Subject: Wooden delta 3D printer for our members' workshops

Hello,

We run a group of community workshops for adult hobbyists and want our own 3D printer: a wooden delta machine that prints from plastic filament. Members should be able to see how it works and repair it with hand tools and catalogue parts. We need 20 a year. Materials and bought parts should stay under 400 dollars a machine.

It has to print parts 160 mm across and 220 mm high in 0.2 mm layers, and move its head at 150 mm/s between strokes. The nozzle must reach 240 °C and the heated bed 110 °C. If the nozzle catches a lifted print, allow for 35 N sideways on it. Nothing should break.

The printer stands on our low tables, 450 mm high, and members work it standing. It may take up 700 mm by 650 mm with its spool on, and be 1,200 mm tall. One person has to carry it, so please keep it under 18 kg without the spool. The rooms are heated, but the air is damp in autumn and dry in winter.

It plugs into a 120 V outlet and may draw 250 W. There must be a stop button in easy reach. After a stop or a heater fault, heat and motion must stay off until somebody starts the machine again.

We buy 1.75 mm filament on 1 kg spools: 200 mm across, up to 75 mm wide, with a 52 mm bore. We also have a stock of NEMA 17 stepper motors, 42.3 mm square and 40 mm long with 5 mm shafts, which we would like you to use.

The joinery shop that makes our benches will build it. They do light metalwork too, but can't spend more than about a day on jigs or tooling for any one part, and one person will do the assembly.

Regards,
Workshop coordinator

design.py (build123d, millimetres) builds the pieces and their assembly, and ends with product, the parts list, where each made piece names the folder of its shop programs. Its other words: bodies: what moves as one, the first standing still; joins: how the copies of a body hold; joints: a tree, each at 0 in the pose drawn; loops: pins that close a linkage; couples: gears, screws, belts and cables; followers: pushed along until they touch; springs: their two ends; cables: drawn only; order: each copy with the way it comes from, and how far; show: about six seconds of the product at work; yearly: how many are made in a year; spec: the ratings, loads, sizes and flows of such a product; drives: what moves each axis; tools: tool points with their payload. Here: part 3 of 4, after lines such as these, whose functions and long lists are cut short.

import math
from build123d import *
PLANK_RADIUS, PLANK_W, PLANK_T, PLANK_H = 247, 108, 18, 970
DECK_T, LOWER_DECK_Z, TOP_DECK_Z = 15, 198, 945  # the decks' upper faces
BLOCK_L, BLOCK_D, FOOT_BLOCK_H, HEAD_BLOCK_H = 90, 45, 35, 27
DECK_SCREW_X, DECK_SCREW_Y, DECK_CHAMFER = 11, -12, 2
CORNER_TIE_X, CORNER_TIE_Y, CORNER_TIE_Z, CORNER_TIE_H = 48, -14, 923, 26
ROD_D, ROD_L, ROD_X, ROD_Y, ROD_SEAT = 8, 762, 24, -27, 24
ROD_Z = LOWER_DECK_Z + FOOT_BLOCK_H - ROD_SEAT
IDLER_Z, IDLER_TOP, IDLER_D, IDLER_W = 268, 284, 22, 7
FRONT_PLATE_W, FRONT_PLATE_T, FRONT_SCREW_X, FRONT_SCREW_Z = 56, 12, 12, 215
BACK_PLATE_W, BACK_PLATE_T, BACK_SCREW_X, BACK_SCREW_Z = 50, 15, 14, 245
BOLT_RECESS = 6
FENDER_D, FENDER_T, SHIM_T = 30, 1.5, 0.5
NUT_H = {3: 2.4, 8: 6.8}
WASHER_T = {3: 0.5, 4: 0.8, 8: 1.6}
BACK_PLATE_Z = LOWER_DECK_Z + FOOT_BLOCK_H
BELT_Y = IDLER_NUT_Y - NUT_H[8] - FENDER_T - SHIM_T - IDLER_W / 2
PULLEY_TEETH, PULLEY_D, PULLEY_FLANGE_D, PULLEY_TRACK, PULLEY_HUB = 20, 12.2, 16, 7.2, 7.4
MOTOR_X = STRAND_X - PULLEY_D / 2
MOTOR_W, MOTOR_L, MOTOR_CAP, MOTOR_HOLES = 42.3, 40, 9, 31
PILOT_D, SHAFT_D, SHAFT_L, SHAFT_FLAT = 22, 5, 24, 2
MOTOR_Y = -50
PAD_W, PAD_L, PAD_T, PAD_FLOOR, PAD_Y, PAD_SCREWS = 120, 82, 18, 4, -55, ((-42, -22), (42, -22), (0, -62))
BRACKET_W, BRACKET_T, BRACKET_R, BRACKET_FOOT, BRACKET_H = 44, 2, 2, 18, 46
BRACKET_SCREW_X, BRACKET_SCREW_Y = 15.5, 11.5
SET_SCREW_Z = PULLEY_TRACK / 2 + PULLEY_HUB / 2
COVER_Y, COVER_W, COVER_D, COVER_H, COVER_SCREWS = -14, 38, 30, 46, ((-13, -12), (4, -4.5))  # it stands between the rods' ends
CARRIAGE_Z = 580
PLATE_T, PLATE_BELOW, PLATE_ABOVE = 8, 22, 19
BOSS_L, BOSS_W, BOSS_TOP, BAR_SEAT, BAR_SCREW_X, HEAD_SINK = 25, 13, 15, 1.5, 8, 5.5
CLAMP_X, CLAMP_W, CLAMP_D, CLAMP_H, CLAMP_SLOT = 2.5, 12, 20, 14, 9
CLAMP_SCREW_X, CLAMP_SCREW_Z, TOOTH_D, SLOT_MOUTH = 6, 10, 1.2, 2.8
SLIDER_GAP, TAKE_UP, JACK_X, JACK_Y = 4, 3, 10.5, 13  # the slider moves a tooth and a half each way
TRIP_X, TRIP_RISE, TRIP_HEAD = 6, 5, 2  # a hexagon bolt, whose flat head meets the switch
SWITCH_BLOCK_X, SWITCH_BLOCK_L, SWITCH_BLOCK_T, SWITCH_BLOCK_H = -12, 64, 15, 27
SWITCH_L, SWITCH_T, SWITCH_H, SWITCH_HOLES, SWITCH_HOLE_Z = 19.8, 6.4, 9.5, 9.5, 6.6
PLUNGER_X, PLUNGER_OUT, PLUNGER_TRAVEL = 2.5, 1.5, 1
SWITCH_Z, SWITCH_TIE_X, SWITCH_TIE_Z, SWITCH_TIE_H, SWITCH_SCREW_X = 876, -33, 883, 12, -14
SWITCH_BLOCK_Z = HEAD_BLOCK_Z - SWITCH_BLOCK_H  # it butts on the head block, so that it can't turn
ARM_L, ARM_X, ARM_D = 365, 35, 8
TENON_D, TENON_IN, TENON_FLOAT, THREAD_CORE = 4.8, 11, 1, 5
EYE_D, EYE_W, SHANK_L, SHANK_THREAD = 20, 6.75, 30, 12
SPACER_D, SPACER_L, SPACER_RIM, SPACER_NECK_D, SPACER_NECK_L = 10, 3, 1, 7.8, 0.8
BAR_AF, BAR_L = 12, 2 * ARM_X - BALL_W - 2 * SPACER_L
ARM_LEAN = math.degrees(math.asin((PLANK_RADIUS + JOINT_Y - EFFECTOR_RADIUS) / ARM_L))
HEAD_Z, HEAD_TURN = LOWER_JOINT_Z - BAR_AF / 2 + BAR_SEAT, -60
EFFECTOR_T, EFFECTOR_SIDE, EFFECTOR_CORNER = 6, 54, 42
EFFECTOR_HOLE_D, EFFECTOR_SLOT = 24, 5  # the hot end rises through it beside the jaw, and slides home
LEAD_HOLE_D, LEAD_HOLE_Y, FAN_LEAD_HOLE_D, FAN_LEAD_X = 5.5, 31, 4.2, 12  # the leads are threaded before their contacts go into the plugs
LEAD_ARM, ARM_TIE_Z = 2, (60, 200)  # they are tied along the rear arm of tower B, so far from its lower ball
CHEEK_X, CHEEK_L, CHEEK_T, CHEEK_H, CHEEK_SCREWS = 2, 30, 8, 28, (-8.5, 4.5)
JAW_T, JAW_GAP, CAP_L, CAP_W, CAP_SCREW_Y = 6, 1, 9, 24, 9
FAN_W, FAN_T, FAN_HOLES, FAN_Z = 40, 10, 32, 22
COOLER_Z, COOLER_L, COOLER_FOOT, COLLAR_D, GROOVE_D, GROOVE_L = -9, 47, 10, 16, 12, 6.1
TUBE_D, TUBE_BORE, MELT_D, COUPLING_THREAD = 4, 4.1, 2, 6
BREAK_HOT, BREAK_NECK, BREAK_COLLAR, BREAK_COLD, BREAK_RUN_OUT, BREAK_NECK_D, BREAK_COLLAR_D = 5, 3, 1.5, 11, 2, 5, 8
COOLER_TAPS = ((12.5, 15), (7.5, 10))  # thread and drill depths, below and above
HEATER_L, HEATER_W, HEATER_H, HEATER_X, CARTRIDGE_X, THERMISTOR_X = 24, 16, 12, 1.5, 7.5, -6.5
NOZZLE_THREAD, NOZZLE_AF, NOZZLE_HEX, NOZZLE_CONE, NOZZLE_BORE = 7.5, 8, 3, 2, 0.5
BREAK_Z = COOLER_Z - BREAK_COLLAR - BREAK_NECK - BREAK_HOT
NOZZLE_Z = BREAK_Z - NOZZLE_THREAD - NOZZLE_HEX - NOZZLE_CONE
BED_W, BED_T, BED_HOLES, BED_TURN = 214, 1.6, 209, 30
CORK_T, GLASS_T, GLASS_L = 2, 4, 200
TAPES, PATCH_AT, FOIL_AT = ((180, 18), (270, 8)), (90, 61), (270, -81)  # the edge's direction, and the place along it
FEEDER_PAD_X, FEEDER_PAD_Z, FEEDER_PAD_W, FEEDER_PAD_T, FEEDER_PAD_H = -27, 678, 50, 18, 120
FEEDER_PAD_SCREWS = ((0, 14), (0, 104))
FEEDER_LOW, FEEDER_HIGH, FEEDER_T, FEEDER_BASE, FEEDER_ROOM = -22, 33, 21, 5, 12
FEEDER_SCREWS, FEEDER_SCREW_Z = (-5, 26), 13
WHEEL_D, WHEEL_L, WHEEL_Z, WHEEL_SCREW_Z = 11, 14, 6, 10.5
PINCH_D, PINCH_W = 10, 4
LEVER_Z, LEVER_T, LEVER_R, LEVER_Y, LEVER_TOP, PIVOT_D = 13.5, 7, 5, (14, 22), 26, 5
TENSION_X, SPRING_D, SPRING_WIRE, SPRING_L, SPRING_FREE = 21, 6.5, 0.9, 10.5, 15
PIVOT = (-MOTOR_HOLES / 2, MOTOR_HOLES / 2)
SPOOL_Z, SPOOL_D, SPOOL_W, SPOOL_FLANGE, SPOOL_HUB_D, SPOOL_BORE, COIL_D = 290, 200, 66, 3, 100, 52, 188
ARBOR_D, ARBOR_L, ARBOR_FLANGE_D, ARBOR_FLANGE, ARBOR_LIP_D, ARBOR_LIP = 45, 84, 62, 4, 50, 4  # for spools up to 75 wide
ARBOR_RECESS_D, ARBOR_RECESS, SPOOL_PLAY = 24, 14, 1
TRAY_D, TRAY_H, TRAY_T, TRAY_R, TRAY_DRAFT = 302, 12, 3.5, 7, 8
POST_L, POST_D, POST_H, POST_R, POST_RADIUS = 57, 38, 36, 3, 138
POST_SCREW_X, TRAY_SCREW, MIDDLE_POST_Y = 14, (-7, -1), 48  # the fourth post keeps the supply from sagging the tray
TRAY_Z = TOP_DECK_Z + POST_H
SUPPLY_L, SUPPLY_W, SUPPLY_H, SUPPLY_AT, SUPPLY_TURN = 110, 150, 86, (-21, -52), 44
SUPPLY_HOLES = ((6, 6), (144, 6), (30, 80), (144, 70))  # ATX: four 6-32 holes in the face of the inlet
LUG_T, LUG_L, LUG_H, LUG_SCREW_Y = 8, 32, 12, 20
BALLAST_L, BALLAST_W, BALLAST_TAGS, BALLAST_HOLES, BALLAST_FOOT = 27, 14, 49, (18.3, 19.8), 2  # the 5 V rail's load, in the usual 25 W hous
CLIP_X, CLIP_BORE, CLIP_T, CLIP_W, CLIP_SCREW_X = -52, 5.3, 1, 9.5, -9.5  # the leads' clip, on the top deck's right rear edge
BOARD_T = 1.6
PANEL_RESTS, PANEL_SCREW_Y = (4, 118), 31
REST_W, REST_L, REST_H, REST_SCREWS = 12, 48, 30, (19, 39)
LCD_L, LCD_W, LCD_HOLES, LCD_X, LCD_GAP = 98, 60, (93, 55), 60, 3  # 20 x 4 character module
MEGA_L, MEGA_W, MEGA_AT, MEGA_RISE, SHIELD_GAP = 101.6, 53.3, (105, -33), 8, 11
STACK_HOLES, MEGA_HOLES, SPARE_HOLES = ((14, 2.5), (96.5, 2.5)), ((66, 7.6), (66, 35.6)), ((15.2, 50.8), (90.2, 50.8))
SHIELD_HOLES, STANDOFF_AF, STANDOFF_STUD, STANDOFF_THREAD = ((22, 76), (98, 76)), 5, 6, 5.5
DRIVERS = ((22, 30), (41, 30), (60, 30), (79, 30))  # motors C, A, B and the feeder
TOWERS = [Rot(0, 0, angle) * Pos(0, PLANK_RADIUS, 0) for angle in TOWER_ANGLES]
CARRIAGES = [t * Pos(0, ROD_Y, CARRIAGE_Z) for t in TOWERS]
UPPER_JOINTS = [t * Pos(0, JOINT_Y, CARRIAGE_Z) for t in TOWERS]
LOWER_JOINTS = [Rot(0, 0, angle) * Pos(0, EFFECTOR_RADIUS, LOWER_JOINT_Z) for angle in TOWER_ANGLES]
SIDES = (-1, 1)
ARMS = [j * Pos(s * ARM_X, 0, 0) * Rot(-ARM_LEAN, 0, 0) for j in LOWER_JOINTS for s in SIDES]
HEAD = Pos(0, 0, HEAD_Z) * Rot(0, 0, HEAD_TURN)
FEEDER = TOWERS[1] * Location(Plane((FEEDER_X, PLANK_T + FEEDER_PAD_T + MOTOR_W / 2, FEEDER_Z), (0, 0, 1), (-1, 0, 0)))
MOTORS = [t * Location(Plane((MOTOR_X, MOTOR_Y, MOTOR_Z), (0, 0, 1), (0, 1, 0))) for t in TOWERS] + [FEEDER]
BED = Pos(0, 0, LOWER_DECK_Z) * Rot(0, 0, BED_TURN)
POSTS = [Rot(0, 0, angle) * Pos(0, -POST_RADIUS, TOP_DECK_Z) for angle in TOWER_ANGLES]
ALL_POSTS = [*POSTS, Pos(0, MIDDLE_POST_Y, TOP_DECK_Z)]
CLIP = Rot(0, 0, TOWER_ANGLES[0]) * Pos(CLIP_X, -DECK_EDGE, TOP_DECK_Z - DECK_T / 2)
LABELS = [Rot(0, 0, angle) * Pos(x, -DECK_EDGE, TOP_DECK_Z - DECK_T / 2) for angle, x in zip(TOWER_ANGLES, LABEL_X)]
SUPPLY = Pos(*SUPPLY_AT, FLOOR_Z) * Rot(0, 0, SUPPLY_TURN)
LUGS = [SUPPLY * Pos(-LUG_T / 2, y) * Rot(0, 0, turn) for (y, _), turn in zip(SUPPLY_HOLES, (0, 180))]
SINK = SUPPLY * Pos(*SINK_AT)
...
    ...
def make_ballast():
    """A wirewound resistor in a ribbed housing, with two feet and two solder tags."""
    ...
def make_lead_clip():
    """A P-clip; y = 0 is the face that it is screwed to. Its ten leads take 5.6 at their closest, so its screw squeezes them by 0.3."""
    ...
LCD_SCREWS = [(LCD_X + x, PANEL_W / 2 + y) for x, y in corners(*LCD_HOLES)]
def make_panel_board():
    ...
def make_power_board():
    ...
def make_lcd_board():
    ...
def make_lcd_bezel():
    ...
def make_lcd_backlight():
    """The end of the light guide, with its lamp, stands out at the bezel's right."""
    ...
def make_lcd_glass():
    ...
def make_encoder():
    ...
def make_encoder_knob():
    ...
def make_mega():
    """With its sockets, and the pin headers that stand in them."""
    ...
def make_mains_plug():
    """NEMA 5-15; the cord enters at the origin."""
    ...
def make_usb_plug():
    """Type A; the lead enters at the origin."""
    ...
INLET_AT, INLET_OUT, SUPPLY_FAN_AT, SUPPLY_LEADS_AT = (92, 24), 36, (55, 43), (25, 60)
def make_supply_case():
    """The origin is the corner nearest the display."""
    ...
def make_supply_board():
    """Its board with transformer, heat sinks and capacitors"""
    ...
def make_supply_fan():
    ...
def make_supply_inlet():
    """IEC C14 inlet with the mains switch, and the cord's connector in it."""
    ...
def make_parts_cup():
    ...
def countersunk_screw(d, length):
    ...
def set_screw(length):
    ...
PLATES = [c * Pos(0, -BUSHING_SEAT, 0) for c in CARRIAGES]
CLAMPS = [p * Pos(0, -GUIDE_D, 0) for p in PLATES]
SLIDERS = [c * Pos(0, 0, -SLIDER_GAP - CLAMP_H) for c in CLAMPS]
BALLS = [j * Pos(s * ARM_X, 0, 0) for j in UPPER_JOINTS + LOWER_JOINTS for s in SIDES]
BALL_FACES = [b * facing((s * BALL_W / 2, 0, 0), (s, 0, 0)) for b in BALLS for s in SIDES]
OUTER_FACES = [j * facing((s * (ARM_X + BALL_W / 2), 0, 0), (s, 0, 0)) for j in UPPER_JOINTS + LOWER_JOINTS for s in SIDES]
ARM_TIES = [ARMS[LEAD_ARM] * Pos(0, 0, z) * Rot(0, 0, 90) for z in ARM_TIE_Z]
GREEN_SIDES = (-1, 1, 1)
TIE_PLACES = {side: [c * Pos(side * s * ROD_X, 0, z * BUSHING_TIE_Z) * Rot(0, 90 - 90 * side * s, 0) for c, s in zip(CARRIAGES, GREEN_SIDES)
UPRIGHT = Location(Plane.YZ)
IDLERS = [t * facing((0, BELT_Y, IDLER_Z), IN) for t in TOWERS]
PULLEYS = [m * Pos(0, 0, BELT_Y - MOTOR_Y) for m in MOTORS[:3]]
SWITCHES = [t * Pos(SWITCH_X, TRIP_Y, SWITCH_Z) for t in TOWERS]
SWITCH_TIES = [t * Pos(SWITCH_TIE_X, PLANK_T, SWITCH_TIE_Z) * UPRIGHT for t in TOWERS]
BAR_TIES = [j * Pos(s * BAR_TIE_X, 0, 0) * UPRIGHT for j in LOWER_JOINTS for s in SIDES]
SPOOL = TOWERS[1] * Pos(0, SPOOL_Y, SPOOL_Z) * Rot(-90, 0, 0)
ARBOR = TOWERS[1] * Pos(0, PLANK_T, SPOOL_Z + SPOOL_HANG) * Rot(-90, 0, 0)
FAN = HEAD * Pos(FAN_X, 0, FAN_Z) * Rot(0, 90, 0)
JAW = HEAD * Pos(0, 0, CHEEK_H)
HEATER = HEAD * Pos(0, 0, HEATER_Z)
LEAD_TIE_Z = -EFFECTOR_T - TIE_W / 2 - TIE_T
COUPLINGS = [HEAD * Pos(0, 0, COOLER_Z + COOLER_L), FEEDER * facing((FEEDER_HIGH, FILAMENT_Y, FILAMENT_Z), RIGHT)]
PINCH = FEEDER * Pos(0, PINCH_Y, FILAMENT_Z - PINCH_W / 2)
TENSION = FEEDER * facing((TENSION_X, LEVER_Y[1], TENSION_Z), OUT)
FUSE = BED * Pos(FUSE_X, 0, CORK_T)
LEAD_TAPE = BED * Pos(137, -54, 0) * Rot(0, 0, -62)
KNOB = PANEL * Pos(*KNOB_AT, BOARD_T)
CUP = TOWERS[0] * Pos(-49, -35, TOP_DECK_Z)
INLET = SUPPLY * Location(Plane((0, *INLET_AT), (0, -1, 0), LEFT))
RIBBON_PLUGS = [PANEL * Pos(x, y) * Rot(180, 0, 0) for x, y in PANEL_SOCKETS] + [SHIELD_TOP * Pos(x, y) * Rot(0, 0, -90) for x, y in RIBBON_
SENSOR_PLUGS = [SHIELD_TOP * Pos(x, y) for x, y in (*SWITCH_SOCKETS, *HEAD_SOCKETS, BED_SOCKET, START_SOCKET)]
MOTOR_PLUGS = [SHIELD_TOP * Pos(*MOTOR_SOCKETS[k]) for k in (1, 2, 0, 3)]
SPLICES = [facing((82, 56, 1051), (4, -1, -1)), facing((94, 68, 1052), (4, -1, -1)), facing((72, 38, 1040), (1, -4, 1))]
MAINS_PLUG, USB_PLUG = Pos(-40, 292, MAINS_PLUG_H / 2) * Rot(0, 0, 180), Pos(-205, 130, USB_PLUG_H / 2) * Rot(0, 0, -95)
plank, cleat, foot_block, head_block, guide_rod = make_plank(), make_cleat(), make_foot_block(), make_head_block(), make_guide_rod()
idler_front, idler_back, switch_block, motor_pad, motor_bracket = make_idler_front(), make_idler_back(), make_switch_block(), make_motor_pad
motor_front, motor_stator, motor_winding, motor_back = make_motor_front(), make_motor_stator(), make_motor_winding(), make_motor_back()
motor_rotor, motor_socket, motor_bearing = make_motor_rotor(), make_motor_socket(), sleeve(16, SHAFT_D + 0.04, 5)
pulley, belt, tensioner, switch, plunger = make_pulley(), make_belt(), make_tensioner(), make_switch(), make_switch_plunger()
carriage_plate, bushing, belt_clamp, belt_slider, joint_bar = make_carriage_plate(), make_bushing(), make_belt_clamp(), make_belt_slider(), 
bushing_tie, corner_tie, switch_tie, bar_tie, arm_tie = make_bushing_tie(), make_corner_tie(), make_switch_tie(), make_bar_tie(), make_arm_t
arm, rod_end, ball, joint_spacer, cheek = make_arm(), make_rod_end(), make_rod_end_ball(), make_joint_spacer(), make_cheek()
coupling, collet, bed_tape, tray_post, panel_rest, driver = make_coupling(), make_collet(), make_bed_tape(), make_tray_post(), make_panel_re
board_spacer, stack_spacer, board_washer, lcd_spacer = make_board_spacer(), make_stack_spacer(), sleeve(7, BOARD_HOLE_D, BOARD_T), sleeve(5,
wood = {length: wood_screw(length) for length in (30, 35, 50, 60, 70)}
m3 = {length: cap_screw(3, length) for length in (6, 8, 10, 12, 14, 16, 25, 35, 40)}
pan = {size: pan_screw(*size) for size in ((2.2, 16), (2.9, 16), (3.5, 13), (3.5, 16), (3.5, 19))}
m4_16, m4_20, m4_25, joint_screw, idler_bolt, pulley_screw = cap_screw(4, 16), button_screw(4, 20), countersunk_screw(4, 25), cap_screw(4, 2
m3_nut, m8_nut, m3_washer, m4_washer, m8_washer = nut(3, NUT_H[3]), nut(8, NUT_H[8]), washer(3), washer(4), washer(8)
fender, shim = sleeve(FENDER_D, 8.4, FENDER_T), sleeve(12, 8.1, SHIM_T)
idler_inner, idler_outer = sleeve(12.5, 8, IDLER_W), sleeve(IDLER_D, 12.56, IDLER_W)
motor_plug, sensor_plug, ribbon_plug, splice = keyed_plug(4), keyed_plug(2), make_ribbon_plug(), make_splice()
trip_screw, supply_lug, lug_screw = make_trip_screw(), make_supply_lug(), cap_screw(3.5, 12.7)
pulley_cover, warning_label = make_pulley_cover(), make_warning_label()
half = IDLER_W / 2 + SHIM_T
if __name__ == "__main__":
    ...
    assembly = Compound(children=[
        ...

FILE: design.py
        *[t * Pos(s * DECK_SCREW_X, DECK_SCREW_Y, TOP_DECK_Z) * wood[35] for t in TOWERS for s in SIDES],  # Deck screw
        *[t * Pos(s * CORNER_TIE_X, PLANK_T, CORNER_TIE_Z) * UPRIGHT * corner_tie for t in TOWERS for s in SIDES],  # Corner tie
        *[t * Pos(s * ROD_X, ROD_Y, ROD_Z) * guide_rod for t in TOWERS for s in SIDES],  # Guide rod
        *[t * Pos(0, -BLOCK_D, LOWER_DECK_Z) * idler_front for t in TOWERS],  # Idler front
        *[t * facing((s * FRONT_SCREW_X, -BLOCK_D - FRONT_PLATE_T, FRONT_SCREW_Z), IN) * wood[35] for t in TOWERS for s in SIDES],  # Idler front screw
        *[t * Pos(0, 0, BACK_PLATE_Z) * idler_back for t in TOWERS],  # Idler back
        *[t * facing((s * BACK_SCREW_X, -BACK_PLATE_T, BACK_SCREW_Z), IN) * wood[30] for t in TOWERS for s in SIDES],  # Idler back screw
        *[t * facing((0, -BOLT_RECESS, IDLER_Z), OUT) * idler_bolt for t in TOWERS],  # Idler bolt
        *[t * facing((0, -BACK_PLATE_T, IDLER_Z), IN) * m8_washer for t in TOWERS],  # Idler washer
        *[i * Pos(0, 0, z) * m8_nut for i in IDLERS for z in (-half - FENDER_T - NUT_H[8], half + FENDER_T)],  # Idler nut
        *[i * Pos(0, 0, z) * fender for i in IDLERS for z in (-half - FENDER_T, half)],  # Fender washer
        *[i * Pos(0, 0, z) * shim for i in IDLERS for z in (-half, half - SHIM_T)],  # Idler shim
        *[i * Pos(0, 0, -IDLER_W / 2) * idler_inner for i in IDLERS],  # Idler inner ring
        *[i * Pos(0, 0, -IDLER_W / 2) * idler_outer for i in IDLERS],  # Idler outer ring
        *[t * Pos(SWITCH_BLOCK_X, 0, SWITCH_BLOCK_Z) * switch_block for t in TOWERS],  # Switch block
        *[t * facing((SWITCH_SCREW_X, -SWITCH_BLOCK_T, SWITCH_BLOCK_Z + SWITCH_BLOCK_H / 2), IN) * wood[30] for t in TOWERS],  # Switch block screw
        *[place * switch for place in SWITCHES],  # Home switch
        *[place * plunger for place in SWITCHES],  # Switch plunger
        *[place * facing((s * SWITCH_HOLES / 2, -SWITCH_T / 2, SWITCH_HOLE_Z), IN) * pan[2.2, 16] for place in SWITCHES for s in SIDES],  # Switch screw
        *[SWITCH_TIES[k] * switch_tie for k in (0, 2)],  # Green switch tie
        SWITCH_TIES[1] * switch_tie,  # Red switch tie-1
        *[t * Pos(0, PAD_Y, TOP_DECK_Z) * motor_pad for t in TOWERS],  # Motor pad
        *[t * Pos(x, PAD_Y + y, TOP_DECK_Z + PAD_T) * wood[30] for t in TOWERS for x, y in PAD_SCREWS],  # Motor pad screw
        *[t * Pos(MOTOR_X, MOTOR_Y, TOP_DECK_Z) * motor_bracket for t in TOWERS],  # Motor bracket
        *[t * Pos(MOTOR_X + s * BRACKET_SCREW_X, MOTOR_Y + BRACKET_SCREW_Y, TOP_DECK_Z + BRACKET_T) * pan[3.5, 13] for t in TOWERS for s in SIDES],  # Bracket screw
        *[t * Pos(0, COVER_Y, TOP_DECK_Z) * pulley_cover for t in TOWERS],  # Pulley cover
        *[t * Pos(x, COVER_Y + y, TOP_DECK_Z + COVER_H) * wood[60] for t in TOWERS for x, y in COVER_SCREWS],  # Cover screw
        *[m * motor_front for m in MOTORS],  # Motor front
        *[m * motor_stator for m in MOTORS],  # Motor stator
        *[m * motor_winding for m in MOTORS],  # Motor winding
        *[m * motor_back for m in MOTORS],  # Motor back
        *[m * motor_socket for m in MOTORS],  # Motor socket
        *[m * Pos(0, 0, z) * motor_bearing for m in MOTORS for z in (-4.5, 1.5 - MOTOR_L)],  # Motor bearing
        *[m * motor_rotor for m in MOTORS],  # Motor rotor
        *[m * Pos(x, y, BRACKET_T) * m3[6] for m in MOTORS[:3] for x, y in corners(MOTOR_HOLES, MOTOR_HOLES)],  # Motor screw
        *[p * pulley for p in PULLEYS],  # Pulley
        *[p * facing((SHAFT_FLAT + 6, 0, -SET_SCREW_Z), RIGHT) * pulley_screw for p in PULLEYS],  # Pulley screw
        *[t * Pos(0, BELT_Y, IDLER_Z) * belt for t in TOWERS],  # Belt
        *[t * TENSIONER * tensioner for t in TOWERS],  # Belt spring
        *[p * Rot(90, 0, 0) * carriage_plate for p in PLATES],  # Carriage plate
        *[c * Pos(s * ROD_X, 0, 0) * bushing for c in CARRIAGES for s in SIDES],  # Bushing
        *[place * bushing_tie for place in TIE_PLACES[1]],  # Green tie
        *[place * bushing_tie for place in TIE_PLACES[-1]],  # Blue tie
        *[c * belt_clamp for c in CLAMPS],  # Belt clamp
        *[p * facing((CLAMP_SCREW_X, -PLATE_T, CLAMP_SCREW_Z), IN) * m3[14] for p in PLATES],  # Clamp screw
        *[c * Pos(TRIP_X, CLAMP_TRIP_Y, CLAMP_H + TRIP_RISE) * trip_screw for c in CLAMPS],  # Trip screw
        *[c * Pos(TRIP_X, CLAMP_TRIP_Y, CLAMP_H) * m3_nut for c in CLAMPS],  # Trip nut
        *[place * belt_slider for place in SLIDERS],  # Belt slider
        *[place * facing((JACK_X, JACK_Y, 0), DOWN) * m3[25] for place in SLIDERS],  # Jack screw
        *[p * facing((CLAMP_SCREW_X, -PLATE_T, LOCK_SCREW_Z), IN) * m3_washer for p in PLATES],  # Slider washer
        *[p * facing((CLAMP_SCREW_X, -PLATE_T - WASHER_T[3], LOCK_SCREW_Z), IN) * m3[14] for p in PLATES],  # Slider screw
        *[p * facing((s * BAR_SCREW_X, -HEAD_SINK, 0), OUT) * m4_20 for p in PLATES for s in SIDES],  # Carriage screw
        *[j * Rot(0, 90, 0) * joint_bar for j in UPPER_JOINTS],  # Joint bar
        *[j * Rot(90, 90, 0) * joint_bar for j in LOWER_JOINTS],  # Joint bar
        *[place * ball for place in BALLS],  # Rod end ball
        *[a * Pos(0, 0, ARM_L) * Rot(180, 0, 0) * rod_end for a in ARMS],  # Rod end
        *[a * rod_end for a in ARMS],  # Rod end
        *[a * Pos(0, 0, SHANK_L - TENON_IN) * arm for a in ARMS],  # Arm
        *[place * joint_spacer for place in BALL_FACES],  # Joint spacer
        *[place * Pos(0, 0, SPACER_L) * joint_screw for place in OUTER_FACES],  # Joint screw
        *[place * arm_tie for place in ARM_TIES],  # Arm tie
        Pos(0, 0, HEAD_Z) * make_effector(),  # Effector-1
        *[j * facing((s * BAR_SCREW_X, 0, BAR_SEAT - BAR_AF / 2 - EFFECTOR_T), DOWN) * m4_washer for j in LOWER_JOINTS for s in SIDES],  # Effector washer
        *[j * facing((s * BAR_SCREW_X, 0, BAR_SEAT - BAR_AF / 2 - EFFECTOR_T - WASHER_T[4]), DOWN) * m4_16 for j in LOWER_JOINTS for s in SIDES],  # Effector screw
        *[BAR_TIES[k] * bar_tie for k in (0, 2, 3, 4, 5)],  # Green bar tie
        BAR_TIES[1] * bar_tie,  # Blue bar tie-1
        *[HEAD * Pos(CHEEK_X, s * FAN_HOLES / 2, 0) * cheek for s in SIDES],  # Cheek
        JAW * make_jaw(),  # Jaw-1
        JAW * make_jaw_cap(),  # Jaw cap-1
        *[HEAD * facing((x, y, -EFFECTOR_T), DOWN) * m3_washer for x, y in CHEEK_BOLTS],  # Cheek washer
        *[HEAD * facing((x, y, -EFFECTOR_T - WASHER_T[3]), DOWN) * m3[40] for x, y in CHEEK_BOLTS],  # Cheek screw
        *[JAW * facing((CAP_X, s * CAP_SCREW_Y, JAW_T / 2), LEFT) * m3[16] for s in SIDES],  # Jaw screw
        HEAD * Pos(0, 0, COOLER_Z) * make_cooler(),  # Cooler-1
        HEAD * Pos(0, 0, BREAK_Z) * make_heat_break(),  # Heat break-1
        HEATER * make_heater_block(),  # Heater block-1
        HEAD * Pos(0, 0, NOZZLE_Z) * make_nozzle(),  # Nozzle-1
        HEATER * facing((CARTRIDGE_X, 0, 1.5), OUT) * cartridge(6, 20),  # Heater cartridge-1
        HEATER * facing((THERMISTOR_X, 0, 1.5), OUT) * cartridge(3, 15),  # Thermistor-1
        HEATER * facing((CARTRIDGE_X, 0, -5.5), DOWN) * set_screw(4),  # Heater screw-1
        HEATER * facing((THERMISTOR_X, 0, -6), DOWN) * pulley_screw,  # Thermistor screw-1
        *[place * coupling for place in COUPLINGS],  # Coupling
        *[place * collet for place in COUPLINGS],  # Coupling collet
        HEAD * Pos(0, LEAD_HOLE_Y, LEAD_TIE_Z) * Rot(0, 0, 90) * make_lead_tie(),  # Lead tie-1
        FAN * make_fan(),  # Fan-1
        FAN * make_fan_rotor(),  # Fan rotor-1
        *[FAN * Pos(FAN_HOLES / 2, s * FAN_HOLES / 2, FAN_T) * m3[16] for s in SIDES],  # Fan screw
        BED * make_cork_pad(),  # Cork pad-1
        BED * Pos(0, 0, CORK_T) * make_bed(),  # Heated bed-1
        BED * Pos(0, 0, CORK_T - 1) * cartridge(2, 2),  # Bed thermistor-1
        FUSE * make_thermal_fuse(),  # Thermal fuse-1
        BED * Pos(0, 0, CORK_T + BED_T) * make_glass(),  # Bed glass-1
        *[bed_edge(*at) * bed_tape for at in TAPES],  # Bed tape

        bed_edge(*PATCH_AT) * make_tape_patch(),  # Tape patch-1
        bed_edge(*FOIL_AT) * make_foil_tab(),  # Foil tab-1
        LEAD_TAPE * make_lead_tape(),  # Lead tape-1
        TOWERS[1] * Pos(FEEDER_PAD_X, PLANK_T, FEEDER_PAD_Z) * make_feeder_pad(),  # Feeder pad-1
        *[TOWERS[1] * facing((FEEDER_PAD_X + x, PLANK_T + FEEDER_PAD_T, FEEDER_PAD_Z + z), OUT) * wood[30] for x, z in FEEDER_PAD_SCREWS],  # Feeder pad screw
        FEEDER * make_feeder_body(),  # Feeder body-1
        *[FEEDER * facing((x, -FEEDER_EDGE - FEEDER_PAD_T, FEEDER_SCREW_Z), IN) * m4_25 for x in FEEDER_SCREWS],  # Feeder body screw
        *[FEEDER * Pos(x, y, FEEDER_T) * m3[25] for x, y in FEEDER_MOTOR_SCREWS],  # Feeder motor screw
        FEEDER * Pos(0, 0, WHEEL_Z) * make_drive_wheel(),  # Drive wheel-1
        FEEDER * facing((SHAFT_FLAT + 3, 0, WHEEL_Z + WHEEL_SCREW_Z), RIGHT) * set_screw(3),  # Wheel screw-1
        FEEDER * Pos(*PIVOT, FEEDER_BASE) * make_pivot_sleeve(),  # Pivot sleeve-1
        FEEDER * Pos(*PIVOT, FEEDER_BASE + PIVOT_L) * m3[25],  # Pivot screw-1
        FEEDER * Pos(0, 0, LEVER_Z) * make_feeder_lever(),  # Feeder lever-1
        PINCH * sleeve(5.2, 3, PINCH_W),  # Pinch inner ring-1
        PINCH * sleeve(PINCH_D, 5.26, PINCH_W),  # Pinch outer ring-1
        *[PINCH * Pos(0, 0, z) * sleeve(5, 3.1, SHIM_T) for z in (-SHIM_T, PINCH_W)],  # Pinch shim
        PINCH * facing((0, 0, -SHIM_T), DOWN) * m3[12],  # Pinch screw-1
        TENSION * make_feeder_spring(),  # Feeder spring-1
        TENSION * Pos(0, 0, SPRING_L) * m3_washer,  # Tension washer-1
        TENSION * Pos(0, 0, SPRING_L + WASHER_T[3]) * m3[35],  # Tension screw-1
        ARBOR * facing((0, 0, -PLANK_T), DOWN) * countersunk_screw(8, 100),  # Spool bolt-1
        ARBOR * make_spool_arbor(),  # Spool arbor-1
        ARBOR * Pos(0, 0, ARBOR_L - ARBOR_RECESS) * m8_washer,  # Spool washer-1
        ARBOR * Pos(0, 0, ARBOR_L - ARBOR_RECESS + WASHER_T[8]) * m8_nut,  # Spool nut-1
        SPOOL * make_spool(),  # Spool-1
        SPOOL * Pos(0, 0, SPOOL_FLANGE) * make_filament_coil(),  # Filament coil-1
        *[p * tray_post for p in ALL_POSTS],  # Tray post
        *[p * facing((s * POST_SCREW_X, 0, -DECK_T), DOWN) * wood[35] for p in ALL_POSTS for s in SIDES],  # Post screw
        Pos(0, 0, TRAY_Z) * make_tray(),  # Tray-1
        *[p * Pos(*TRAY_SCREW, POST_H + TRAY_T) * pan[3.5, 19] for p in POSTS],  # Tray screw
        SUPPLY * make_supply_case(),  # Supply case-1
        SUPPLY * make_supply_board(),  # Supply board-1
        SUPPLY * Pos(SUPPLY_FAN_AT[0], SUPPLY_W - 1, SUPPLY_FAN_AT[1]) * Rot(90, 0, 0) * make_supply_fan(),  # Supply fan-1
        INLET * make_supply_inlet(),  # Supply inlet-1
        *[place * supply_lug for place in LUGS],  # Supply lug
        *[SUPPLY * facing((-LUG_T, y, z), LEFT) * lug_screw for y, z in SUPPLY_HOLES[:2]],  # Supply screw
        *[place * facing((0, LUG_SCREW_Y, -TRAY_T), DOWN) * m3[8] for place in LUGS],  # Lug screw
        SINK * make_ballast_sink(),  # Ballast sink-1
        *[SINK * facing((x, y, -TRAY_T), DOWN) * m3[8] for x, y in SINK_FEET],  # Sink screw
        BALLAST * make_ballast(),  # Ballast resistor-1
        *[BALLAST * Pos(x, y, BALLAST_FOOT) * m3[8] for x, y in BALLAST_SCREWS],  # Ballast screw
        CLIP * make_lead_clip(),  # Lead clip-1
        CLIP * facing((CLIP_SCREW_X, -2 * CLIP_T, 0), IN) * pan[3.5, 13],  # Clip screw-1
        *[place * warning_label for place in LABELS],  # Warning label
        *[place * panel_rest for place in RESTS],  # Panel rest
        *[place * facing((0, y, -TRAY_T), DOWN) * pan[3.5, 16] for place in RESTS for y in REST_SCREWS],  # Rest screw
        PANEL * make_panel_board(),  # Panel board-1
        *[PANEL * Pos(x, PANEL_SCREW_Y, BOARD_T) * pan[2.9, 16] for x in PANEL_RESTS],  # Panel screw
        LCD * make_lcd_board(),  # Display board-1
        LCD * make_lcd_bezel(),  # Display bezel-1
        LCD * make_lcd_glass(),  # Display glass-1
        LCD * make_lcd_backlight(),  # Display backlight-1
        *[PANEL * Pos(x, y, BOARD_T) * lcd_spacer for x, y in LCD_SCREWS],  # Display spacer
        *[LCD * Pos(x, y, BOARD_T) * m3[10] for x, y in corners(*LCD_HOLES)],  # Display screw
        *[PANEL * facing((x, y, 0), DOWN) * m3_nut for x, y in LCD_SCREWS],  # Display nut
        KNOB * make_encoder(),  # Encoder-1
        KNOB * make_encoder_knob(),  # Encoder knob-1
        CONTROLLER * Pos(0, 0, MEGA_RISE) * make_mega(),  # Controller-1
        SHIELD * make_power_board(),  # Power board-1
        *[SHIELD * Pos(x, y, BOARD_T) * driver for x, y in DRIVERS],  # Motor driver
        *[place * motor_plug for place in MOTOR_PLUGS],  # Motor plug
        *[place * sensor_plug for place in SENSOR_PLUGS],  # Sensor plug
        *[place * ribbon_plug for place in RIBBON_PLUGS],  # Ribbon plug
        *[place * splice for place in SPLICES],  # Splice
        MAINS_PLUG * make_mains_plug(),  # Mains plug-1
        USB_PLUG * make_usb_plug(),  # USB plug-1
        *[CONTROLLER * Pos(x, y) * board_spacer for x, y in MEGA_HOLES + STACK_HOLES + SHIELD_HOLES],  # Board spacer
        *[CONTROLLER * Pos(x, y, MEGA_RISE) * board_washer for x, y in SHIELD_HOLES],  # Board washer
        *[CONTROLLER * Pos(x, y, MEGA_RISE + BOARD_T) * stack_spacer for x, y in STACK_HOLES + SHIELD_HOLES],  # Stack spacer
        *[CONTROLLER * Pos(x, y, MEGA_RISE + BOARD_T) * m3[6] for x, y in MEGA_HOLES],  # Controller screw
        *[SHIELD * Pos(x, y, BOARD_T) * m3[6] for x, y in STACK_HOLES + SHIELD_HOLES],  # Power board screw
        *[CONTROLLER * facing((x, y, -TRAY_T), DOWN) * m3_nut for x, y in MEGA_HOLES + STACK_HOLES + SHIELD_HOLES],  # Board nut
        CUP * make_parts_cup(),  # Parts cup-1
    ])

# ---- The product

AXES = "ABC"


def copies(name, count, first=1):
    return [f"{name}-{k}" for k in range(first, first + count)]


def share(k, *names):
    """The copies that belong to the k-th tower, motor or arm; a name with a number has that many there."""
    return [c for n in names for name, count in [n if isinstance(n, tuple) else (n, 1)] for c in copies(name, count, k * count + 1)]


def made(name, material, finish, **more):
    return {name: {"folder": name.lower().replace(" ", "_"), "material": material, "finish": finish, **more}}


def bought(name, article, material, finish, **more):
    return {name: {"bought": article, "material": material, "finish": finish, **more}}


def standard(article, *names):
    return {name: {"bought": article, "finish": "zinc steel"} for name in names}


def ties(colour, *names):
    return {name: {"bought": "cable tie 4.8", "material": "PA6", "finish": colour + " plastic", "flexible": True} for name in names}


def thread(male, d, start, end):
    return {"male": male, "d": d, "pitch": {3: 0.5, 3.5: 0.794, 6: 1}[d], "from": list(start), "to": list(end)}


def standoff_threads(length):
    return [thread(True, 3, (0, 0, 0), (0, 0, -STANDOFF_STUD)), thread(False, 3, (0, 0, length), (0, 0, length - STANDOFF_THREAD))]


def put(what, place=Pos(), direction=UP, travel=60):
    return {"put": [what] if isinstance(what, str) else what, "from": way(place, direction), "travel": travel}


def group(name, steps, place=Pos(), direction=UP, travel=60):
    return [{"group": name, "steps": steps}, put("@" + name, place, direction, travel)]


def threaded(what):
    return {"put": what, "in_place": "threaded"}


def tied(what):
    return {"put": what, "in_place": "tied"}


def hinge(name, place, on="frame", **more):
    return {"name": name, "type": "hinge", "on": on, "moves": name, "at": spot(place), "axis": way(place, UP), **more}


ALUMINIUM, STEEL, POM, BRASS = "aluminium 6061-T6", "mild steel S235", "acetal (POM)", "brass C360"
STEPPER = "NEMA 17 stepper motor 42 x 40, 1.8 degrees, 1.5 A, 0.4 N m"
SUPPLY_NAME = "computer power supply 120 V 300 W, 12 V 20 A, with fuse, mains switch and fan"
LCD_NAME, ENCODER_NAME = "character display 20 x 4, 5 V", "rotary encoder with push switch and knob"
SWITCH_NAME, ROD_END_NAME = "subminiature microswitch, pin plunger", "rod end bearing SI6T/K, female M6"
COUPLING_NAME, FAN_NAME, SPOOL_NAME = "push-fit tube coupling PC4-M6", "fan 40 x 10, 12 V 1 W", "spool of PLA filament 1.75, 1 kg"
HOT_END = "hot end for 1.75 filament, groove mount 16/12, tube-lined, nozzle 0.5"
MOTOR_PARTS = ("Motor front", "Motor stator", "Motor winding", "Motor back", "Motor socket", ("Motor bearing", 2), "Motor rotor")

PIECES = {
    **made("Lower deck", "plywood", "plywood"),
    **made("Top deck", "plywood", "plywood"),
    **made("Plank", "plywood", "plywood"),
    **made("Feeder plank", "plywood", "plywood"),
    **made("Cleat", "pine", "pine"),
    **made("Foot block", "pine", "pine"),
    **made("Head block", "pine", "pine"),
    **made("Idler front", "plywood", "plywood"),
    **made("Idler back", "plywood", "plywood"),
    **made("Switch block", "plywood", "plywood"),
    **made("Motor pad", "plywood", "plywood"),
    **made("Pulley cover", "pine", "pine"),
    **made("Feeder pad", "plywood", "plywood"),
    **made("Tray post", "pine", "pine"),
    **made("Panel rest", "plywood", "plywood"),
    **made("Guide rod", "hardened shaft steel", "steel"),
    **made("Motor bracket", "galvanised steel DX51D", "zinc steel"),
    **made("Carriage plate", "PC", "clear"),
    **made("Belt clamp", ALUMINIUM, "aluminium"),
    **made("Belt slider", ALUMINIUM, "aluminium"),
    **made("Joint bar", ALUMINIUM, "aluminium"),
    **made("Joint spacer", "free-cutting steel 11SMnPb30", "zinc steel"),
    **made("Arm", "maple", "maple"),
    **made("Effector", "plywood", "plywood"),
    **made("Cheek", POM, "black plastic"),
    **made("Jaw", ALUMINIUM, "aluminium"),
    **made("Jaw cap", ALUMINIUM, "aluminium"),
    **made("Cork pad", "cork", "cork"),
    **made("Feeder body", ALUMINIUM, "#1b2468 anodised"),
    **made("Feeder lever", ALUMINIUM, "#1b2468 anodised"),
    **made("Pivot sleeve", BRASS, "brass"),
    **made("Drive wheel", BRASS, "brass"),
    **made("Feeder spring", "spring steel", "steel"),
    **made("Spool arbor", "beech", "beech"),
    **made("Tray", "HDPE", "#5a7396 plastic"),
    **made("Supply lug", ALUMINIUM, "aluminium"),
    **made("Ballast sink", ALUMINIUM, "black anodised"),
    **made("Panel board", "FR4", "white plastic"),
    **made("Power board", "FR4", "#1d6b3a plastic"),
    # Machine screws on the pulleys, carriages, arms, head and feeder have a locking patch, which their names leave out
    **standard("WOOD 4x30", "Idler back screw", "Switch block screw", "Motor pad screw", "Feeder pad screw"),
    **standard("WOOD 4x35", "Deck screw", "Idler front screw", "Post screw"),
    **standard("WOOD 4x50", "Cleat screw"),
    **standard("WOOD 4x60", "Head block screw", "Cover screw"),
    **standard("WOOD 4x70", "Foot block screw"),
    **standard("TAPPING 2.2x16", "Switch screw"),
    **standard("TAPPING 2.9x16", "Panel screw"),
    **standard("TAPPING 3.5x13", "Bracket screw", "Clip screw"),
    **standard("TAPPING 3.5x16", "Rest screw"),
    **standard("TAPPING 3.5x19", "Tray screw"),
    **standard("ISO4762 M3x6", "Motor screw", "Controller screw", "Power board screw"),
    **standard("ISO4762 M3x8", "Lug screw", "Sink screw", "Ballast screw"),
    **standard("ISO4762 M3x10", "Display screw"),
    **standard("ISO4762 M3x12", "Pinch screw"),
    **standard("ISO4762 M3x14", "Clamp screw", "Slider screw"),
    **standard("ISO4762 M3x16", "Fan screw", "Jaw screw"),
    **standard("ISO4017 M3x16", "Trip screw"),
    **standard("ISO4762 M3x25", "Feeder motor screw", "Pivot screw", "Jack screw"),
    **standard("ISO4762 M3x35", "Tension screw"),
    **standard("ISO4762 M3x40", "Cheek screw"),
    **standard("ISO4762 M4x16", "Effector screw"),
    **standard("ISO4762 M4x25", "Joint screw"),
    **standard("ISO7380 M4x20", "Carriage screw"),
    **standard("ISO10642 M4x25", "Feeder body screw"),
    **standard("ISO10642 M8x100", "Spool bolt"),
    **standard("ISO7380 M8x50", "Idler bolt"),
    **standard("ISO4026 M3x3", "Wheel screw"),
    **standard("ISO4026 M3x4", "Heater screw"),
    **standard("ISO4026 M3x6", "Pulley screw", "Thermistor screw"),
    **standard("ISO4032 M3", "Trip nut", "Display nut", "Board nut"),
    **standard("ISO4032 M8", "Idler nut", "Spool nut"),
    **standard("ISO7089 M3", "Cheek washer", "Tension washer", "Slider washer"),
    **standard("ISO7089 M4", "Effector washer"),
    **standard("ISO7089 M8", "Idler washer", "Spool washer"),
    **standard("BEARING 608", "Idler inner ring", "Idler outer ring"),
    **standard("BEARING 623", "Pinch inner ring", "Pinch outer ring"),
    **bought("Supply screw", "socket cap screw 6-32 x 1/2", STEEL, "zinc steel", threads=[thread(True, 3.5, (0, 0, 0), (0, 0, -12.7))]),
    **bought("Lead clip", "nylon P-clip, bore 5.3", "PA6", "black plastic"),
    **bought("Warning label", "printed vinyl label 120 x 14, hot nozzle and bed, moving carriages", "PVC", "#f0c020 plastic", flexible=True),
    **bought("Fender washer", "fender washer 8.4 x 30 x 1.5", STEEL, "zinc steel"),
    **bought("Idler shim", "shim washer 8 x 12 x 0.5", STEEL, "steel"),
    **bought("Pinch shim", "shim washer 3 x 5 x 0.5", STEEL, "steel"),
    **bought("Display spacer", "nylon spacer 3.2 x 5 x 3", "PA6", "white plastic"),
    **bought("Board spacer", "hexagon standoff M3 x 8, male and female", BRASS, "brass", threads=standoff_threads(MEGA_RISE)),
    **bought("Stack spacer", "hexagon standoff M3 x 11, male and female", BRASS, "brass", threads=standoff_threads(SHIELD_GAP)),
    **bought("Board washer", "nylon washer 3.2 x 7 x 1.6", "PA6", "white plastic"),
    **bought("Motor front", STEPPER, "aluminium A380", "aluminium", grams=25, threads=[thread(False, 3, (x, y, 0), (x, y, -6)) for x, y in corners(MOTOR_HOLES, MOTOR_HOLES)]),
    **bought("Motor stator", STEPPER, "electrical steel M400-50A", "black paint", grams=118),
    **bought("Motor winding", STEPPER, "copper", "copper", grams=32),
    **bought("Motor back", STEPPER, "aluminium A380", "aluminium", grams=24),
    **bought("Motor socket", STEPPER, "PA6", "white plastic", grams=1),
    **bought("Motor bearing", STEPPER, "bearing steel 100Cr6", "steel", grams=5),
    **bought("Motor rotor", STEPPER, "electrical steel M400-50A", "steel", grams=86),
    **bought("Pulley", "GT2 pulley, 20 teeth, bore 5", ALUMINIUM, "aluminium", threads=[thread(False, 3, (PULLEY_FLANGE_D / 2, 0, -SET_SCREW_Z), (SHAFT_D / 2, 0, -SET_SCREW_Z))]),
    **bought("Belt", "GT2 timing belt, 6 wide, glass cords", "rubber CR", "black rubber", grams=12),
    **bought("Belt spring", "belt tensioner clip for 6 mm belt", "spring steel", "steel", flexible=True),
    **bought("Bushing", "linear ball bearing LM8UU", "bearing steel 100Cr6", "steel", grams=13),
    **bought("Rod end", ROD_END_NAME, STEEL, "zinc steel", grams=20),
    **bought("Rod end ball", ROD_END_NAME, "bearing steel 100Cr6", "chrome", grams=5),
    **bought("Home switch", SWITCH_NAME, "PBT-GF30", "black plastic", grams=1.5),
    **bought("Switch plunger", SWITCH_NAME, POM, "red plastic", grams=0.1),
    **ties("#ff6a1e", "Corner tie"),
    **ties("#b0f01e", "Green tie", "Green switch tie", "Green bar tie"),
    **ties("#1e46b4", "Blue tie", "Blue bar tie"),
    **ties("#e8303c", "Red switch tie"),
    **ties("black", "Arm tie"),
    **bought("Lead tie", "cable tie 4.8", "PA6", "black plastic"),
    **bought("Cooler", HOT_END, ALUMINIUM, "aluminium", grams=18,
             threads=[thread(False, 6, (0, 0, BREAK_RUN_OUT), (0, 0, COOLER_TAPS[0][0])), thread(False, 6, (0, 0, COOLER_L), (0, 0, COOLER_L - COOLER_TAPS[1][0]))]),
    **bought("Heat break", HOT_END, "stainless steel 303", "stainless steel", grams=3,
             threads=[thread(True, 6, (0, 0, 0), (0, 0, BREAK_HOT)), thread(True, 6, (0, 0, BREAK_L - BREAK_COLD + BREAK_RUN_OUT), (0, 0, BREAK_L))]),
    **bought("Heater block", HOT_END, ALUMINIUM, "aluminium", grams=10,
             threads=[thread(False, 6, (0, 0, -HEATER_H / 2), (0, 0, HEATER_H / 2)), *[thread(False, 3, (x, 0, -HEATER_H / 2), (x, 0, 0)) for x in (CARTRIDGE_X, THERMISTOR_X)]]),
    **bought("Nozzle", HOT_END, BRASS, "brass", grams=3, threads=[thread(True, 6, (0, 0, NOZZLE_L - NOZZLE_THREAD + RELIEF_L), (0, 0, NOZZLE_L))]),
    **bought("Heater cartridge", "cartridge heater 6 x 20, 12 V 40 W", "stainless steel 304", "stainless steel", grams=4),
    **bought("Thermistor", "thermistor cartridge 3 x 15, NTC 100k", "copper", "copper", grams=1),
    **bought("Bed thermistor", "glass bead thermistor, NTC 100k", "glass", "black plastic"),
    **bought("Coupling", COUPLING_NAME, BRASS, "brass", threads=[thread(True, 6, (0, 0, 0), (0, 0, -COUPLING_THREAD))]),
    **bought("Coupling collet", COUPLING_NAME, POM, "#2a55c8 plastic"),
    **bought("Fan", FAN_NAME, "PBT-GF30", "black plastic", grams=9),
    **bought("Fan rotor", FAN_NAME, "PBT-GF30", "black plastic", grams=5),
    **bought("Heated bed", "heated bed MK2 214 x 214, 12 V 120 W", "FR4", "#b80a16 paint", grams=150),
    **bought("Thermal fuse", "thermal fuse 133 C, 15 A", "bakelite", "black plastic", grams=1),
    **bought("Bed glass", "borosilicate glass 214 x 200 x 4", "glass", "clear"),
    **bought("Bed tape", "glass-cloth tape with silicone adhesive, 48 wide", "fabric", "#5d6070 plastic", flexible=True),
    **bought("Tape patch", "glass-cloth tape with silicone adhesive, 48 wide", "fabric", "#6c6c78 plastic", flexible=True),
    **bought("Foil tab", "aluminium foil adhesive tape", "aluminium 1050-H14", "aluminium", flexible=True),
    **bought("Lead tape", "cloth adhesive tape, 48 wide", "fabric", "#5d6070 plastic", flexible=True),
    **bought("Spool", SPOOL_NAME, "PS", "black plastic", grams=220, prop=True),
    **bought("Filament coil", SPOOL_NAME, "PLA", "#0f4be0 plastic", grams=950, prop=True),
    **bought("Supply case", SUPPLY_NAME, "galvanised steel DX51D", "#c0d4ee paint", grams=480, threads=[thread(False, 3.5, (0, y, z), (4, y, z)) for y, z in SUPPLY_HOLES]),
    **bought("Supply board", SUPPLY_NAME, "FR4", "dark grey paint", grams=620),
    **bought("Supply fan", SUPPLY_NAME, "PBT-GF30", "black plastic", grams=60),
    **bought("Supply inlet", SUPPLY_NAME, "PA6 V0", "black plastic", grams=15),
    **bought("Ballast resistor", "wirewound resistor 4.7 ohm in a 25 W aluminium housing", ALUMINIUM, "#c8a030 anodised", grams=14),
    **bought("Display board", LCD_NAME, "FR4", "#0f4a30 paint", grams=25),
    **bought("Display bezel", LCD_NAME, "steel DC01", "black paint", grams=25),
    **bought("Display glass", LCD_NAME, "glass", "#454812 plastic", grams=25),
    **bought("Display backlight", LCD_NAME, "acrylic", "white plastic", grams=1),
    **bought("Encoder", ENCODER_NAME, "zinc", "zinc steel", grams=4),
    **bought("Encoder knob", ENCODER_NAME, "ABS", "dark grey plastic", grams=3),
    **bought("Controller", "Arduino Mega 2560 module, 12 V 1 W, with pin headers", "FR4", "#12608c paint", grams=45),
    **bought("Motor driver", "A4988 stepper driver module 35 V 2 A, with heat sink and sockets", "FR4", "#2b7a48 paint", grams=5),
    **bought("Motor plug", "JST XH connector, 4 poles, 3 A, header and plug", "PA6 V0", "white plastic"),
    **bought("Sensor plug", "JST XH connector, 2 poles, 3 A, header and plug", "PA6 V0", "white plastic"),
    **bought("Ribbon plug", "IDC connector 2 x 5, box header and plug", "PBT-GF30", "black plastic"),
    **bought("Splice", "insulated butt splice, 20 A", "PA6", "#f0304a plastic"),
    **bought("Mains plug", "mains plug NEMA 5-15, earthed, moulded on its cord", "PVC", "black plastic"),
    **bought("USB plug", "USB type A plug, moulded on its lead", "PVC", "white plastic"),
    **bought("Parts cup", "bottle cap 36", "PP", "white plastic"),
}

TAPE_NAMES = ("Bed tape-1", "Bed tape-2", "Tape patch-1", "Foil tab-1")
PLANKS = ("Plank-1", "Feeder plank-1", "Plank-2")
SWITCH_TIE_NAMES = ("Green switch tie-1", "Red switch tie-1", "Green switch tie-2")
BAR_TIE_NAMES = ["Green bar tie-1", "Blue bar tie-1", *copies("Green bar tie", 4, 2)]
POWER_BOARD_PARTS = [*copies("Motor driver", 4), *copies("Motor plug", 4), *copies("Sensor plug", 7), *copies("Ribbon plug", 2, 3)]
JOINT_PARTS = ("Joint bar", ("Rod end ball", 2), ("Joint spacer", 4), ("Joint screw", 2))
BODIES = {
    "frame": [],
    **{f"carriage {a}": share(k, "Carriage plate", ("Bushing", 2), ("Green tie", 2), ("Blue tie", 2), "Belt clamp", "Clamp screw", "Trip screw", "Trip nut",
                              "Belt slider", "Jack screw", "Slider washer", "Slider screw", ("Carriage screw", 2), *JOINT_PARTS) for k, a in enumerate(AXES)},
    **{f"pulley {a}": share(k, "Motor rotor", "Pulley", "Pulley screw") for k, a in enumerate(AXES)},
    **{f"idler {a}": share(k, "Idler outer ring") for k, a in enumerate(AXES)},
    **{f"switch {a}": share(k, "Switch plunger") for k, a in enumerate(AXES)},
    **{f"arm {j + 1}": share(j, "Arm", "Rod end") + share(j + 6, "Rod end") + copies("Arm tie", 2) * (j == LEAD_ARM) for j in range(6)},
    "head": [*[c for k in (3, 4, 5) for c in share(k, *JOINT_PARTS)], *BAR_TIE_NAMES,
             *share(0, "Effector", ("Effector washer", 6), ("Effector screw", 6), ("Cheek", 2), "Jaw", ("Cheek washer", 4), ("Cheek screw", 4), "Jaw cap", ("Jaw screw", 2),
                    "Cooler", "Heat break", "Heater block", "Nozzle", "Heater cartridge", "Thermistor", "Heater screw", "Thermistor screw", "Coupling", "Coupling collet",
                    "Fan", ("Fan screw", 2), "Lead tie")],
    "fan": ["Fan rotor-1"],
    "feeder": ["Motor rotor-4", "Drive wheel-1", "Wheel screw-1"],
    "lever": share(0, "Feeder lever", "Pinch inner ring", ("Pinch shim", 2), "Pinch screw"),
    "pinch": ["Pinch outer ring-1"],
    "spool": ["Spool-1", "Filament coil-1"],
    "knob": ["Encoder knob-1"],
}

JOINS = [
    *[[rod, f"Head block-{k + 1}", "press"] for k in range(3) for rod in share(k, ("Guide rod", 2))],
    ["Cooler-1", "Jaw-1", "clamp"], ["Cooler-1", "Jaw cap-1", "clamp"],
    *[[tie, held, "tie"] for k in range(3) for tie in share(k, ("Corner tie", 2)) for held in (PLANKS[k], "Top deck-1")],
    *[[SWITCH_TIE_NAMES[k], held, "tie"] for k in range(3) for held in (PLANKS[k], f"Switch block-{k + 1}")],
    *[[tie, held, "tie"] for k in range(3) for name, side in (("Green tie", 1), ("Blue tie", -1)) for tie in share(k, (name, 2))
      for held in (f"Carriage plate-{k + 1}", f"Bushing-{2 * k + 1 + (side * GREEN_SIDES[k] > 0)}")],
    *[[tie, held, "tie"] for k, tie in enumerate(BAR_TIE_NAMES) for held in ("Effector-1", f"Joint bar-{k // 2 + 4}")],
    *[[f"Belt spring-{k}", f"Belt-{k}", "clamp"] for k in (1, 2, 3)],
    *[[f"Arm-{j}", f"Rod end-{j + end}", "glue"] for j in range(1, 7) for end in (0, 6)],
    *[[tie, f"Arm-{LEAD_ARM + 1}", "tie"] for tie in copies("Arm tie", 2)],
    *[[strip, held, "glue"] for strip in TAPE_NAMES for held in ("Lower deck-1", "Heated bed-1", "Bed glass-1")],
    ["Lead tape-1", "Lower deck-1", "glue"], ["Cork pad-1", "Heated bed-1", "glue"], ["Bed thermistor-1", "Heated bed-1", "glue"], ["Thermal fuse-1", "Heated bed-1", "glue"],
    ["Display board-1", "Panel board-1", "solder"], ["Encoder-1", "Panel board-1", "solder"],
    # Only the headers and sockets are soldered. The controller, the drivers and the plugs pull off them, but are drawn as one with them
    *[[part, "Power board-1", "solder"] for part in ["Controller-1", *POWER_BOARD_PARTS]],
    *[[part, "Panel board-1", "solder"] for part in copies("Ribbon plug", 2)],
    ["Parts cup-1", "Top deck-1", "rests"],
    *[[label, "Top deck-1", "glue"] for label in copies("Warning label", 3)],
]

# A carriage's rods run from the idler up to its home switch. With the arms on, the controller moves the three together,
# within a print space 200 across and 250 high, and none goes under -75; each is given its rods' whole length
HOME = SWITCH_Z - PLUNGER_OUT - (CARRIAGE_Z + CLAMP_H + TRIP_RISE + TRIP_HEAD)
CARRIAGE_RANGE = [IDLER_Z + FENDER_D / 2 + PLATE_BELOW - CARRIAGE_Z, HOME + PLUNGER_TRAVEL]
SIDEWAYS = {"tilt": [-20, 20], "lean": [-20, 20]}
ARM_SWING = [round(ARM_LEAN - 70), round(ARM_LEAN)]  # from 20 degrees over level to plumb
JOINTS = [
    *[{"name": a, "type": "slide", "on": "frame", "moves": f"carriage {a}", "at": spot(c), "axis": UP, "range": CARRIAGE_RANGE} for a, c in zip(AXES, CARRIAGES)],
    *[hinge(f"pulley {a}", p) for a, p in zip(AXES, PULLEYS)],
    *[hinge(f"idler {a}", i * Rot(180, 0, 0)) for a, i in zip(AXES, IDLERS)],
    *[{"name": f"switch {a}", "type": "slide", "on": "frame", "moves": f"switch {a}", "at": spot(s, PLUNGER_X), "axis": UP, "range": [0, PLUNGER_TRAVEL]} for a, s in zip(AXES, SWITCHES)],
    # Each arm can also spin idly about its length, until its eyes rest on the necks; the ranges leave that out
    *[{"name": f"arm {j + 1}", "type": "ball", "on": f"carriage {AXES[j // 2]}", "moves": f"arm {j + 1}", "at": spot(BALLS[j]), "axis": way(BALLS[j], RIGHT),
       "range": {**SIDEWAYS, "turn": ARM_SWING}} for j in range(6)],
    {"name": "head", "type": "ball", "on": "arm 1", "moves": "head", "at": spot(BALLS[6]), "axis": way(BALLS[6], LEFT), "range": {**SIDEWAYS, "turn": ARM_SWING}},
    hinge("fan", FAN, on="head"),
    hinge("feeder", FEEDER),
    hinge("lever", FEEDER * Pos(*PIVOT, LEVER_Z), range=[-2.7, 2], holds_by="load"),  # the filament holds it open against the spring; empty, it shuts on the body
    hinge("pinch", PINCH, on="lever"),
    hinge("spool", SPOOL * Pos(0, 0, SPOOL_W / 2), lifts_off=True, slack=True),  # its bore hangs on the thinner peg, between flange and lip
    hinge("knob", KNOB),
]


def arm_steps(j):
    """An arm is bonded to length on a jig, and its four spacers are pushed into the balls. Then it is laid against its two joint bars and screwed on."""
    side = (SIDES[j % 2], 0, 0)
    bonding = [put(share(j, "Arm")), put(share(j, "Rod end", "Rod end ball"), ARMS[j], UP, 20), put(share(j + 6, "Rod end", "Rod end ball"), ARMS[j], DOWN, 20)]
    spacers = [put([f"Joint spacer-{2 * ball + k + 1}" for ball in (j, j + 6)], BALLS[j], (s, 0, 0), 10) for k, s in enumerate(SIDES)]
    return group(f"arm {j + 1}", bonding + spacers, BALLS[j], side, 15)


def joint_steps(j):
    return [put(share(j, "Joint screw"), BALLS[j], (SIDES[j % 2], 0, 0), 28)]


def tower_steps(k):
    t = TOWERS[k]
    standing = [put(PLANKS[k]), put(share(k, "Cleat"), t, IN), put(share(k, ("Cleat screw", 3)), t, IN)]
    if k == 1:
        standing += [put("Spool bolt-1", t, IN, 120), *[put(what, t, OUT, 100) for what in ("Spool arbor-1", "Spool washer-1", "Spool nut-1")]]
    idler = [put(share(k, "Idler back")), put(share(k, "Idler bolt"), t, OUT), put(share(k, "Idler washer"), t, IN),
             *[put(what, t, IN) for what in (share(2 * k, "Idler nut"), share(2 * k, "Fender washer"), share(2 * k, "Idler shim"), share(k, "Idler inner ring", "Idler outer ring"),
                                             share(2 * k + 1, "Idler shim"), share(2 * k + 1, "Fender washer"), share(2 * k + 1, "Idler nut"))]]
    return [
        *group(f"tower {AXES[k]}", standing, t, OUT),
        put(share(k, "Foot block"), t, IN), put(share(k, ("Foot block screw", 2)), travel=80),
        *group(f"idler {AXES[k]}", idler, t, IN), put(share(k, ("Idler back screw", 2)), t, IN),
        put(share(k, "Idler front"), t, IN), put(share(k, ("Idler front screw", 2)), t, IN),
    ]


def slide_steps(k):
    t = TOWERS[k]
    carriage = [put(share(k, "Carriage plate")), put(share(k, "Joint bar"), t, IN), put(share(k, ("Carriage screw", 2)), t, OUT), put(share(k, ("Bushing", 2)), t, OUT),
                tied(share(k, ("Green tie", 2), ("Blue tie", 2))), put(share(k, ("Guide rod", 2)), t, DOWN, 420), put(share(k, "Head block"), travel=80)]
    return [
        *group(f"carriage {AXES[k]}", carriage, travel=780), put(share(k, ("Head block screw", 2)), t, IN, 70),
        put(share(k, "Switch block"), t, LEFT, 80), put(share(k, "Switch block screw"), t, IN), tied([SWITCH_TIE_NAMES[k]]),
        put(share(k, "Home switch", "Switch plunger"), t, IN), put(share(k, ("Switch screw", 2)), t, IN),
    ]


def drive_steps(k):
    """The belt's ends go slack into clamp and slider. These are screwed to the carriage, and only then is the belt drawn tight."""
    t = TOWERS[k]
    motor = [put(share(k, *MOTOR_PARTS)), put(share(k, "Motor bracket"), t, OUT), put(share(k, ("Motor screw", 4)), t, OUT), put(share(k, "Pulley"), t, OUT), put(share(k, "Pulley screw"))]
    clamp = [put(share(k, "Belt clamp")), put(share(k, "Trip nut")), put(share(k, "Trip screw")), put(share(k, "Belt slider"), t, DOWN), put(share(k, "Jack screw"), t, DOWN)]
    return [
        put(share(k, ("Deck screw", 2))), tied(share(k, ("Corner tie", 2))),
        put(share(k, "Motor pad")), put(share(k, ("Motor pad screw", 3))),
        *group(f"motor {AXES[k]}", motor), put(share(k, ("Bracket screw", 2))),
        threaded(share(k, "Belt")),
        {"group": f"clamp {AXES[k]}", "steps": clamp}, {"put": [f"@clamp {AXES[k]}"], "path": [way(t, (0, 13, 0)), [0, 0, 45], way(t, (70, 0, 0))]},
        put(share(k, "Clamp screw", "Slider washer"), t, IN, 30), put(share(k, "Slider screw"), t, IN, 30), put(share(k, "Belt spring"), t, IN, 20),
        put(share(k, "Pulley cover")), put(share(k, ("Cover screw", 2)), travel=80),
    ]


HOT_END_STEPS = [
    put(["Cooler-1", "Heat break-1", "Heater block-1", "Nozzle-1"]), put(["Heater cartridge-1", "Thermistor-1"], HEAD, OUT), put(["Heater screw-1", "Thermistor screw-1"], HEAD, DOWN),
    put(["Coupling-1", "Coupling collet-1"]),
]
FAN_STEPS = [put(["Fan-1", "Fan rotor-1"]), put(copies("Cheek", 2), HEAD, LEFT), put(copies("Fan screw", 2), HEAD, RIGHT)]

HEAD_STEPS = [
    put("Effector-1"), put(copies("Joint bar", 3, 4)), put(copies("Effector washer", 6), HEAD, DOWN), put(copies("Effector screw", 6), HEAD, DOWN), tied(BAR_TIE_NAMES),
    *group("fan", FAN_STEPS), put("Jaw-1"), put(copies("Cheek washer", 4), HEAD, DOWN), put(copies("Cheek screw", 4), HEAD, DOWN),
    {"group": "hot end", "steps": HOT_END_STEPS}, {"put": ["@hot end"], "path": [way(HEAD, (-EFFECTOR_SLOT - 0.5, 0, 0)), [0, 0, -70]]},
    put("Jaw cap-1", HEAD, LEFT, 30), put(copies("Jaw screw", 2), HEAD, LEFT, 30), tied(["Lead tie-1"]),
]
LEVER_STEPS = [put("Feeder lever-1"), *[put(what, FEEDER, DOWN) for what in ("Pinch shim-2", ["Pinch inner ring-1", "Pinch outer ring-1"], "Pinch shim-1", "Pinch screw-1")]]
FEEDER_STEPS = [
    put(share(3, *MOTOR_PARTS)), put("Drive wheel-1", FEEDER), put("Wheel screw-1", FEEDER, RIGHT), put("Feeder body-1", FEEDER), put(copies("Feeder motor screw", 2), FEEDER),
    put("Pivot sleeve-1", FEEDER), *group("lever", LEVER_STEPS, FEEDER), put("Pivot screw-1", FEEDER),
    *[put(what, FEEDER, OUT) for what in ("Feeder spring-1", "Tension washer-1", "Tension screw-1")], put(["Coupling-2", "Coupling collet-2"]),
    put("Feeder pad-1", FEEDER, IN), put(copies("Feeder body screw", 2), FEEDER, IN),
]
PANEL_STEPS = [
    put("Panel board-1"), put(copies("Ribbon plug", 2), PANEL, DOWN), put(["Encoder-1", "Encoder knob-1"], PANEL), put(copies("Display spacer", 4), PANEL), put(["Display board-1", "Display bezel-1", "Display glass-1", "Display backlight-1"], PANEL),
    put(copies("Display screw", 4), PANEL), put(copies("Display nut", 4), PANEL, DOWN),
]
SUPPLY_STEPS = [put(["Supply case-1", "Supply board-1", "Supply fan-1", "Supply inlet-1"]), put(copies("Supply lug", 2), SUPPLY, LEFT), put(copies("Supply screw", 2), SUPPLY, LEFT)]
TRAY_STEPS = [
    put("Tray-1"), put(copies("Board spacer", 6)), put(copies("Board nut", 6), direction=DOWN),
    put("Controller-1"), put(copies("Controller screw", 2)), put(copies("Board washer", 2)), put(copies("Stack spacer", 4)),
    *group("power board", [put("Power board-1"), put(POWER_BOARD_PARTS)]), put(copies("Power board screw", 4)),
    put(copies("Panel rest", 2)), put(copies("Rest screw", 4), direction=DOWN), *group("panel", PANEL_STEPS, PANEL, OUT), put(copies("Panel screw", 2), PANEL),
    *group("supply", SUPPLY_STEPS, travel=100), put(copies("Lug screw", 2), direction=DOWN),
    *group("ballast", [put("Ballast sink-1"), put("Ballast resistor-1", BALLAST), put(copies("Ballast screw", 2), BALLAST)]), put(copies("Sink screw", 2), direction=DOWN),
]
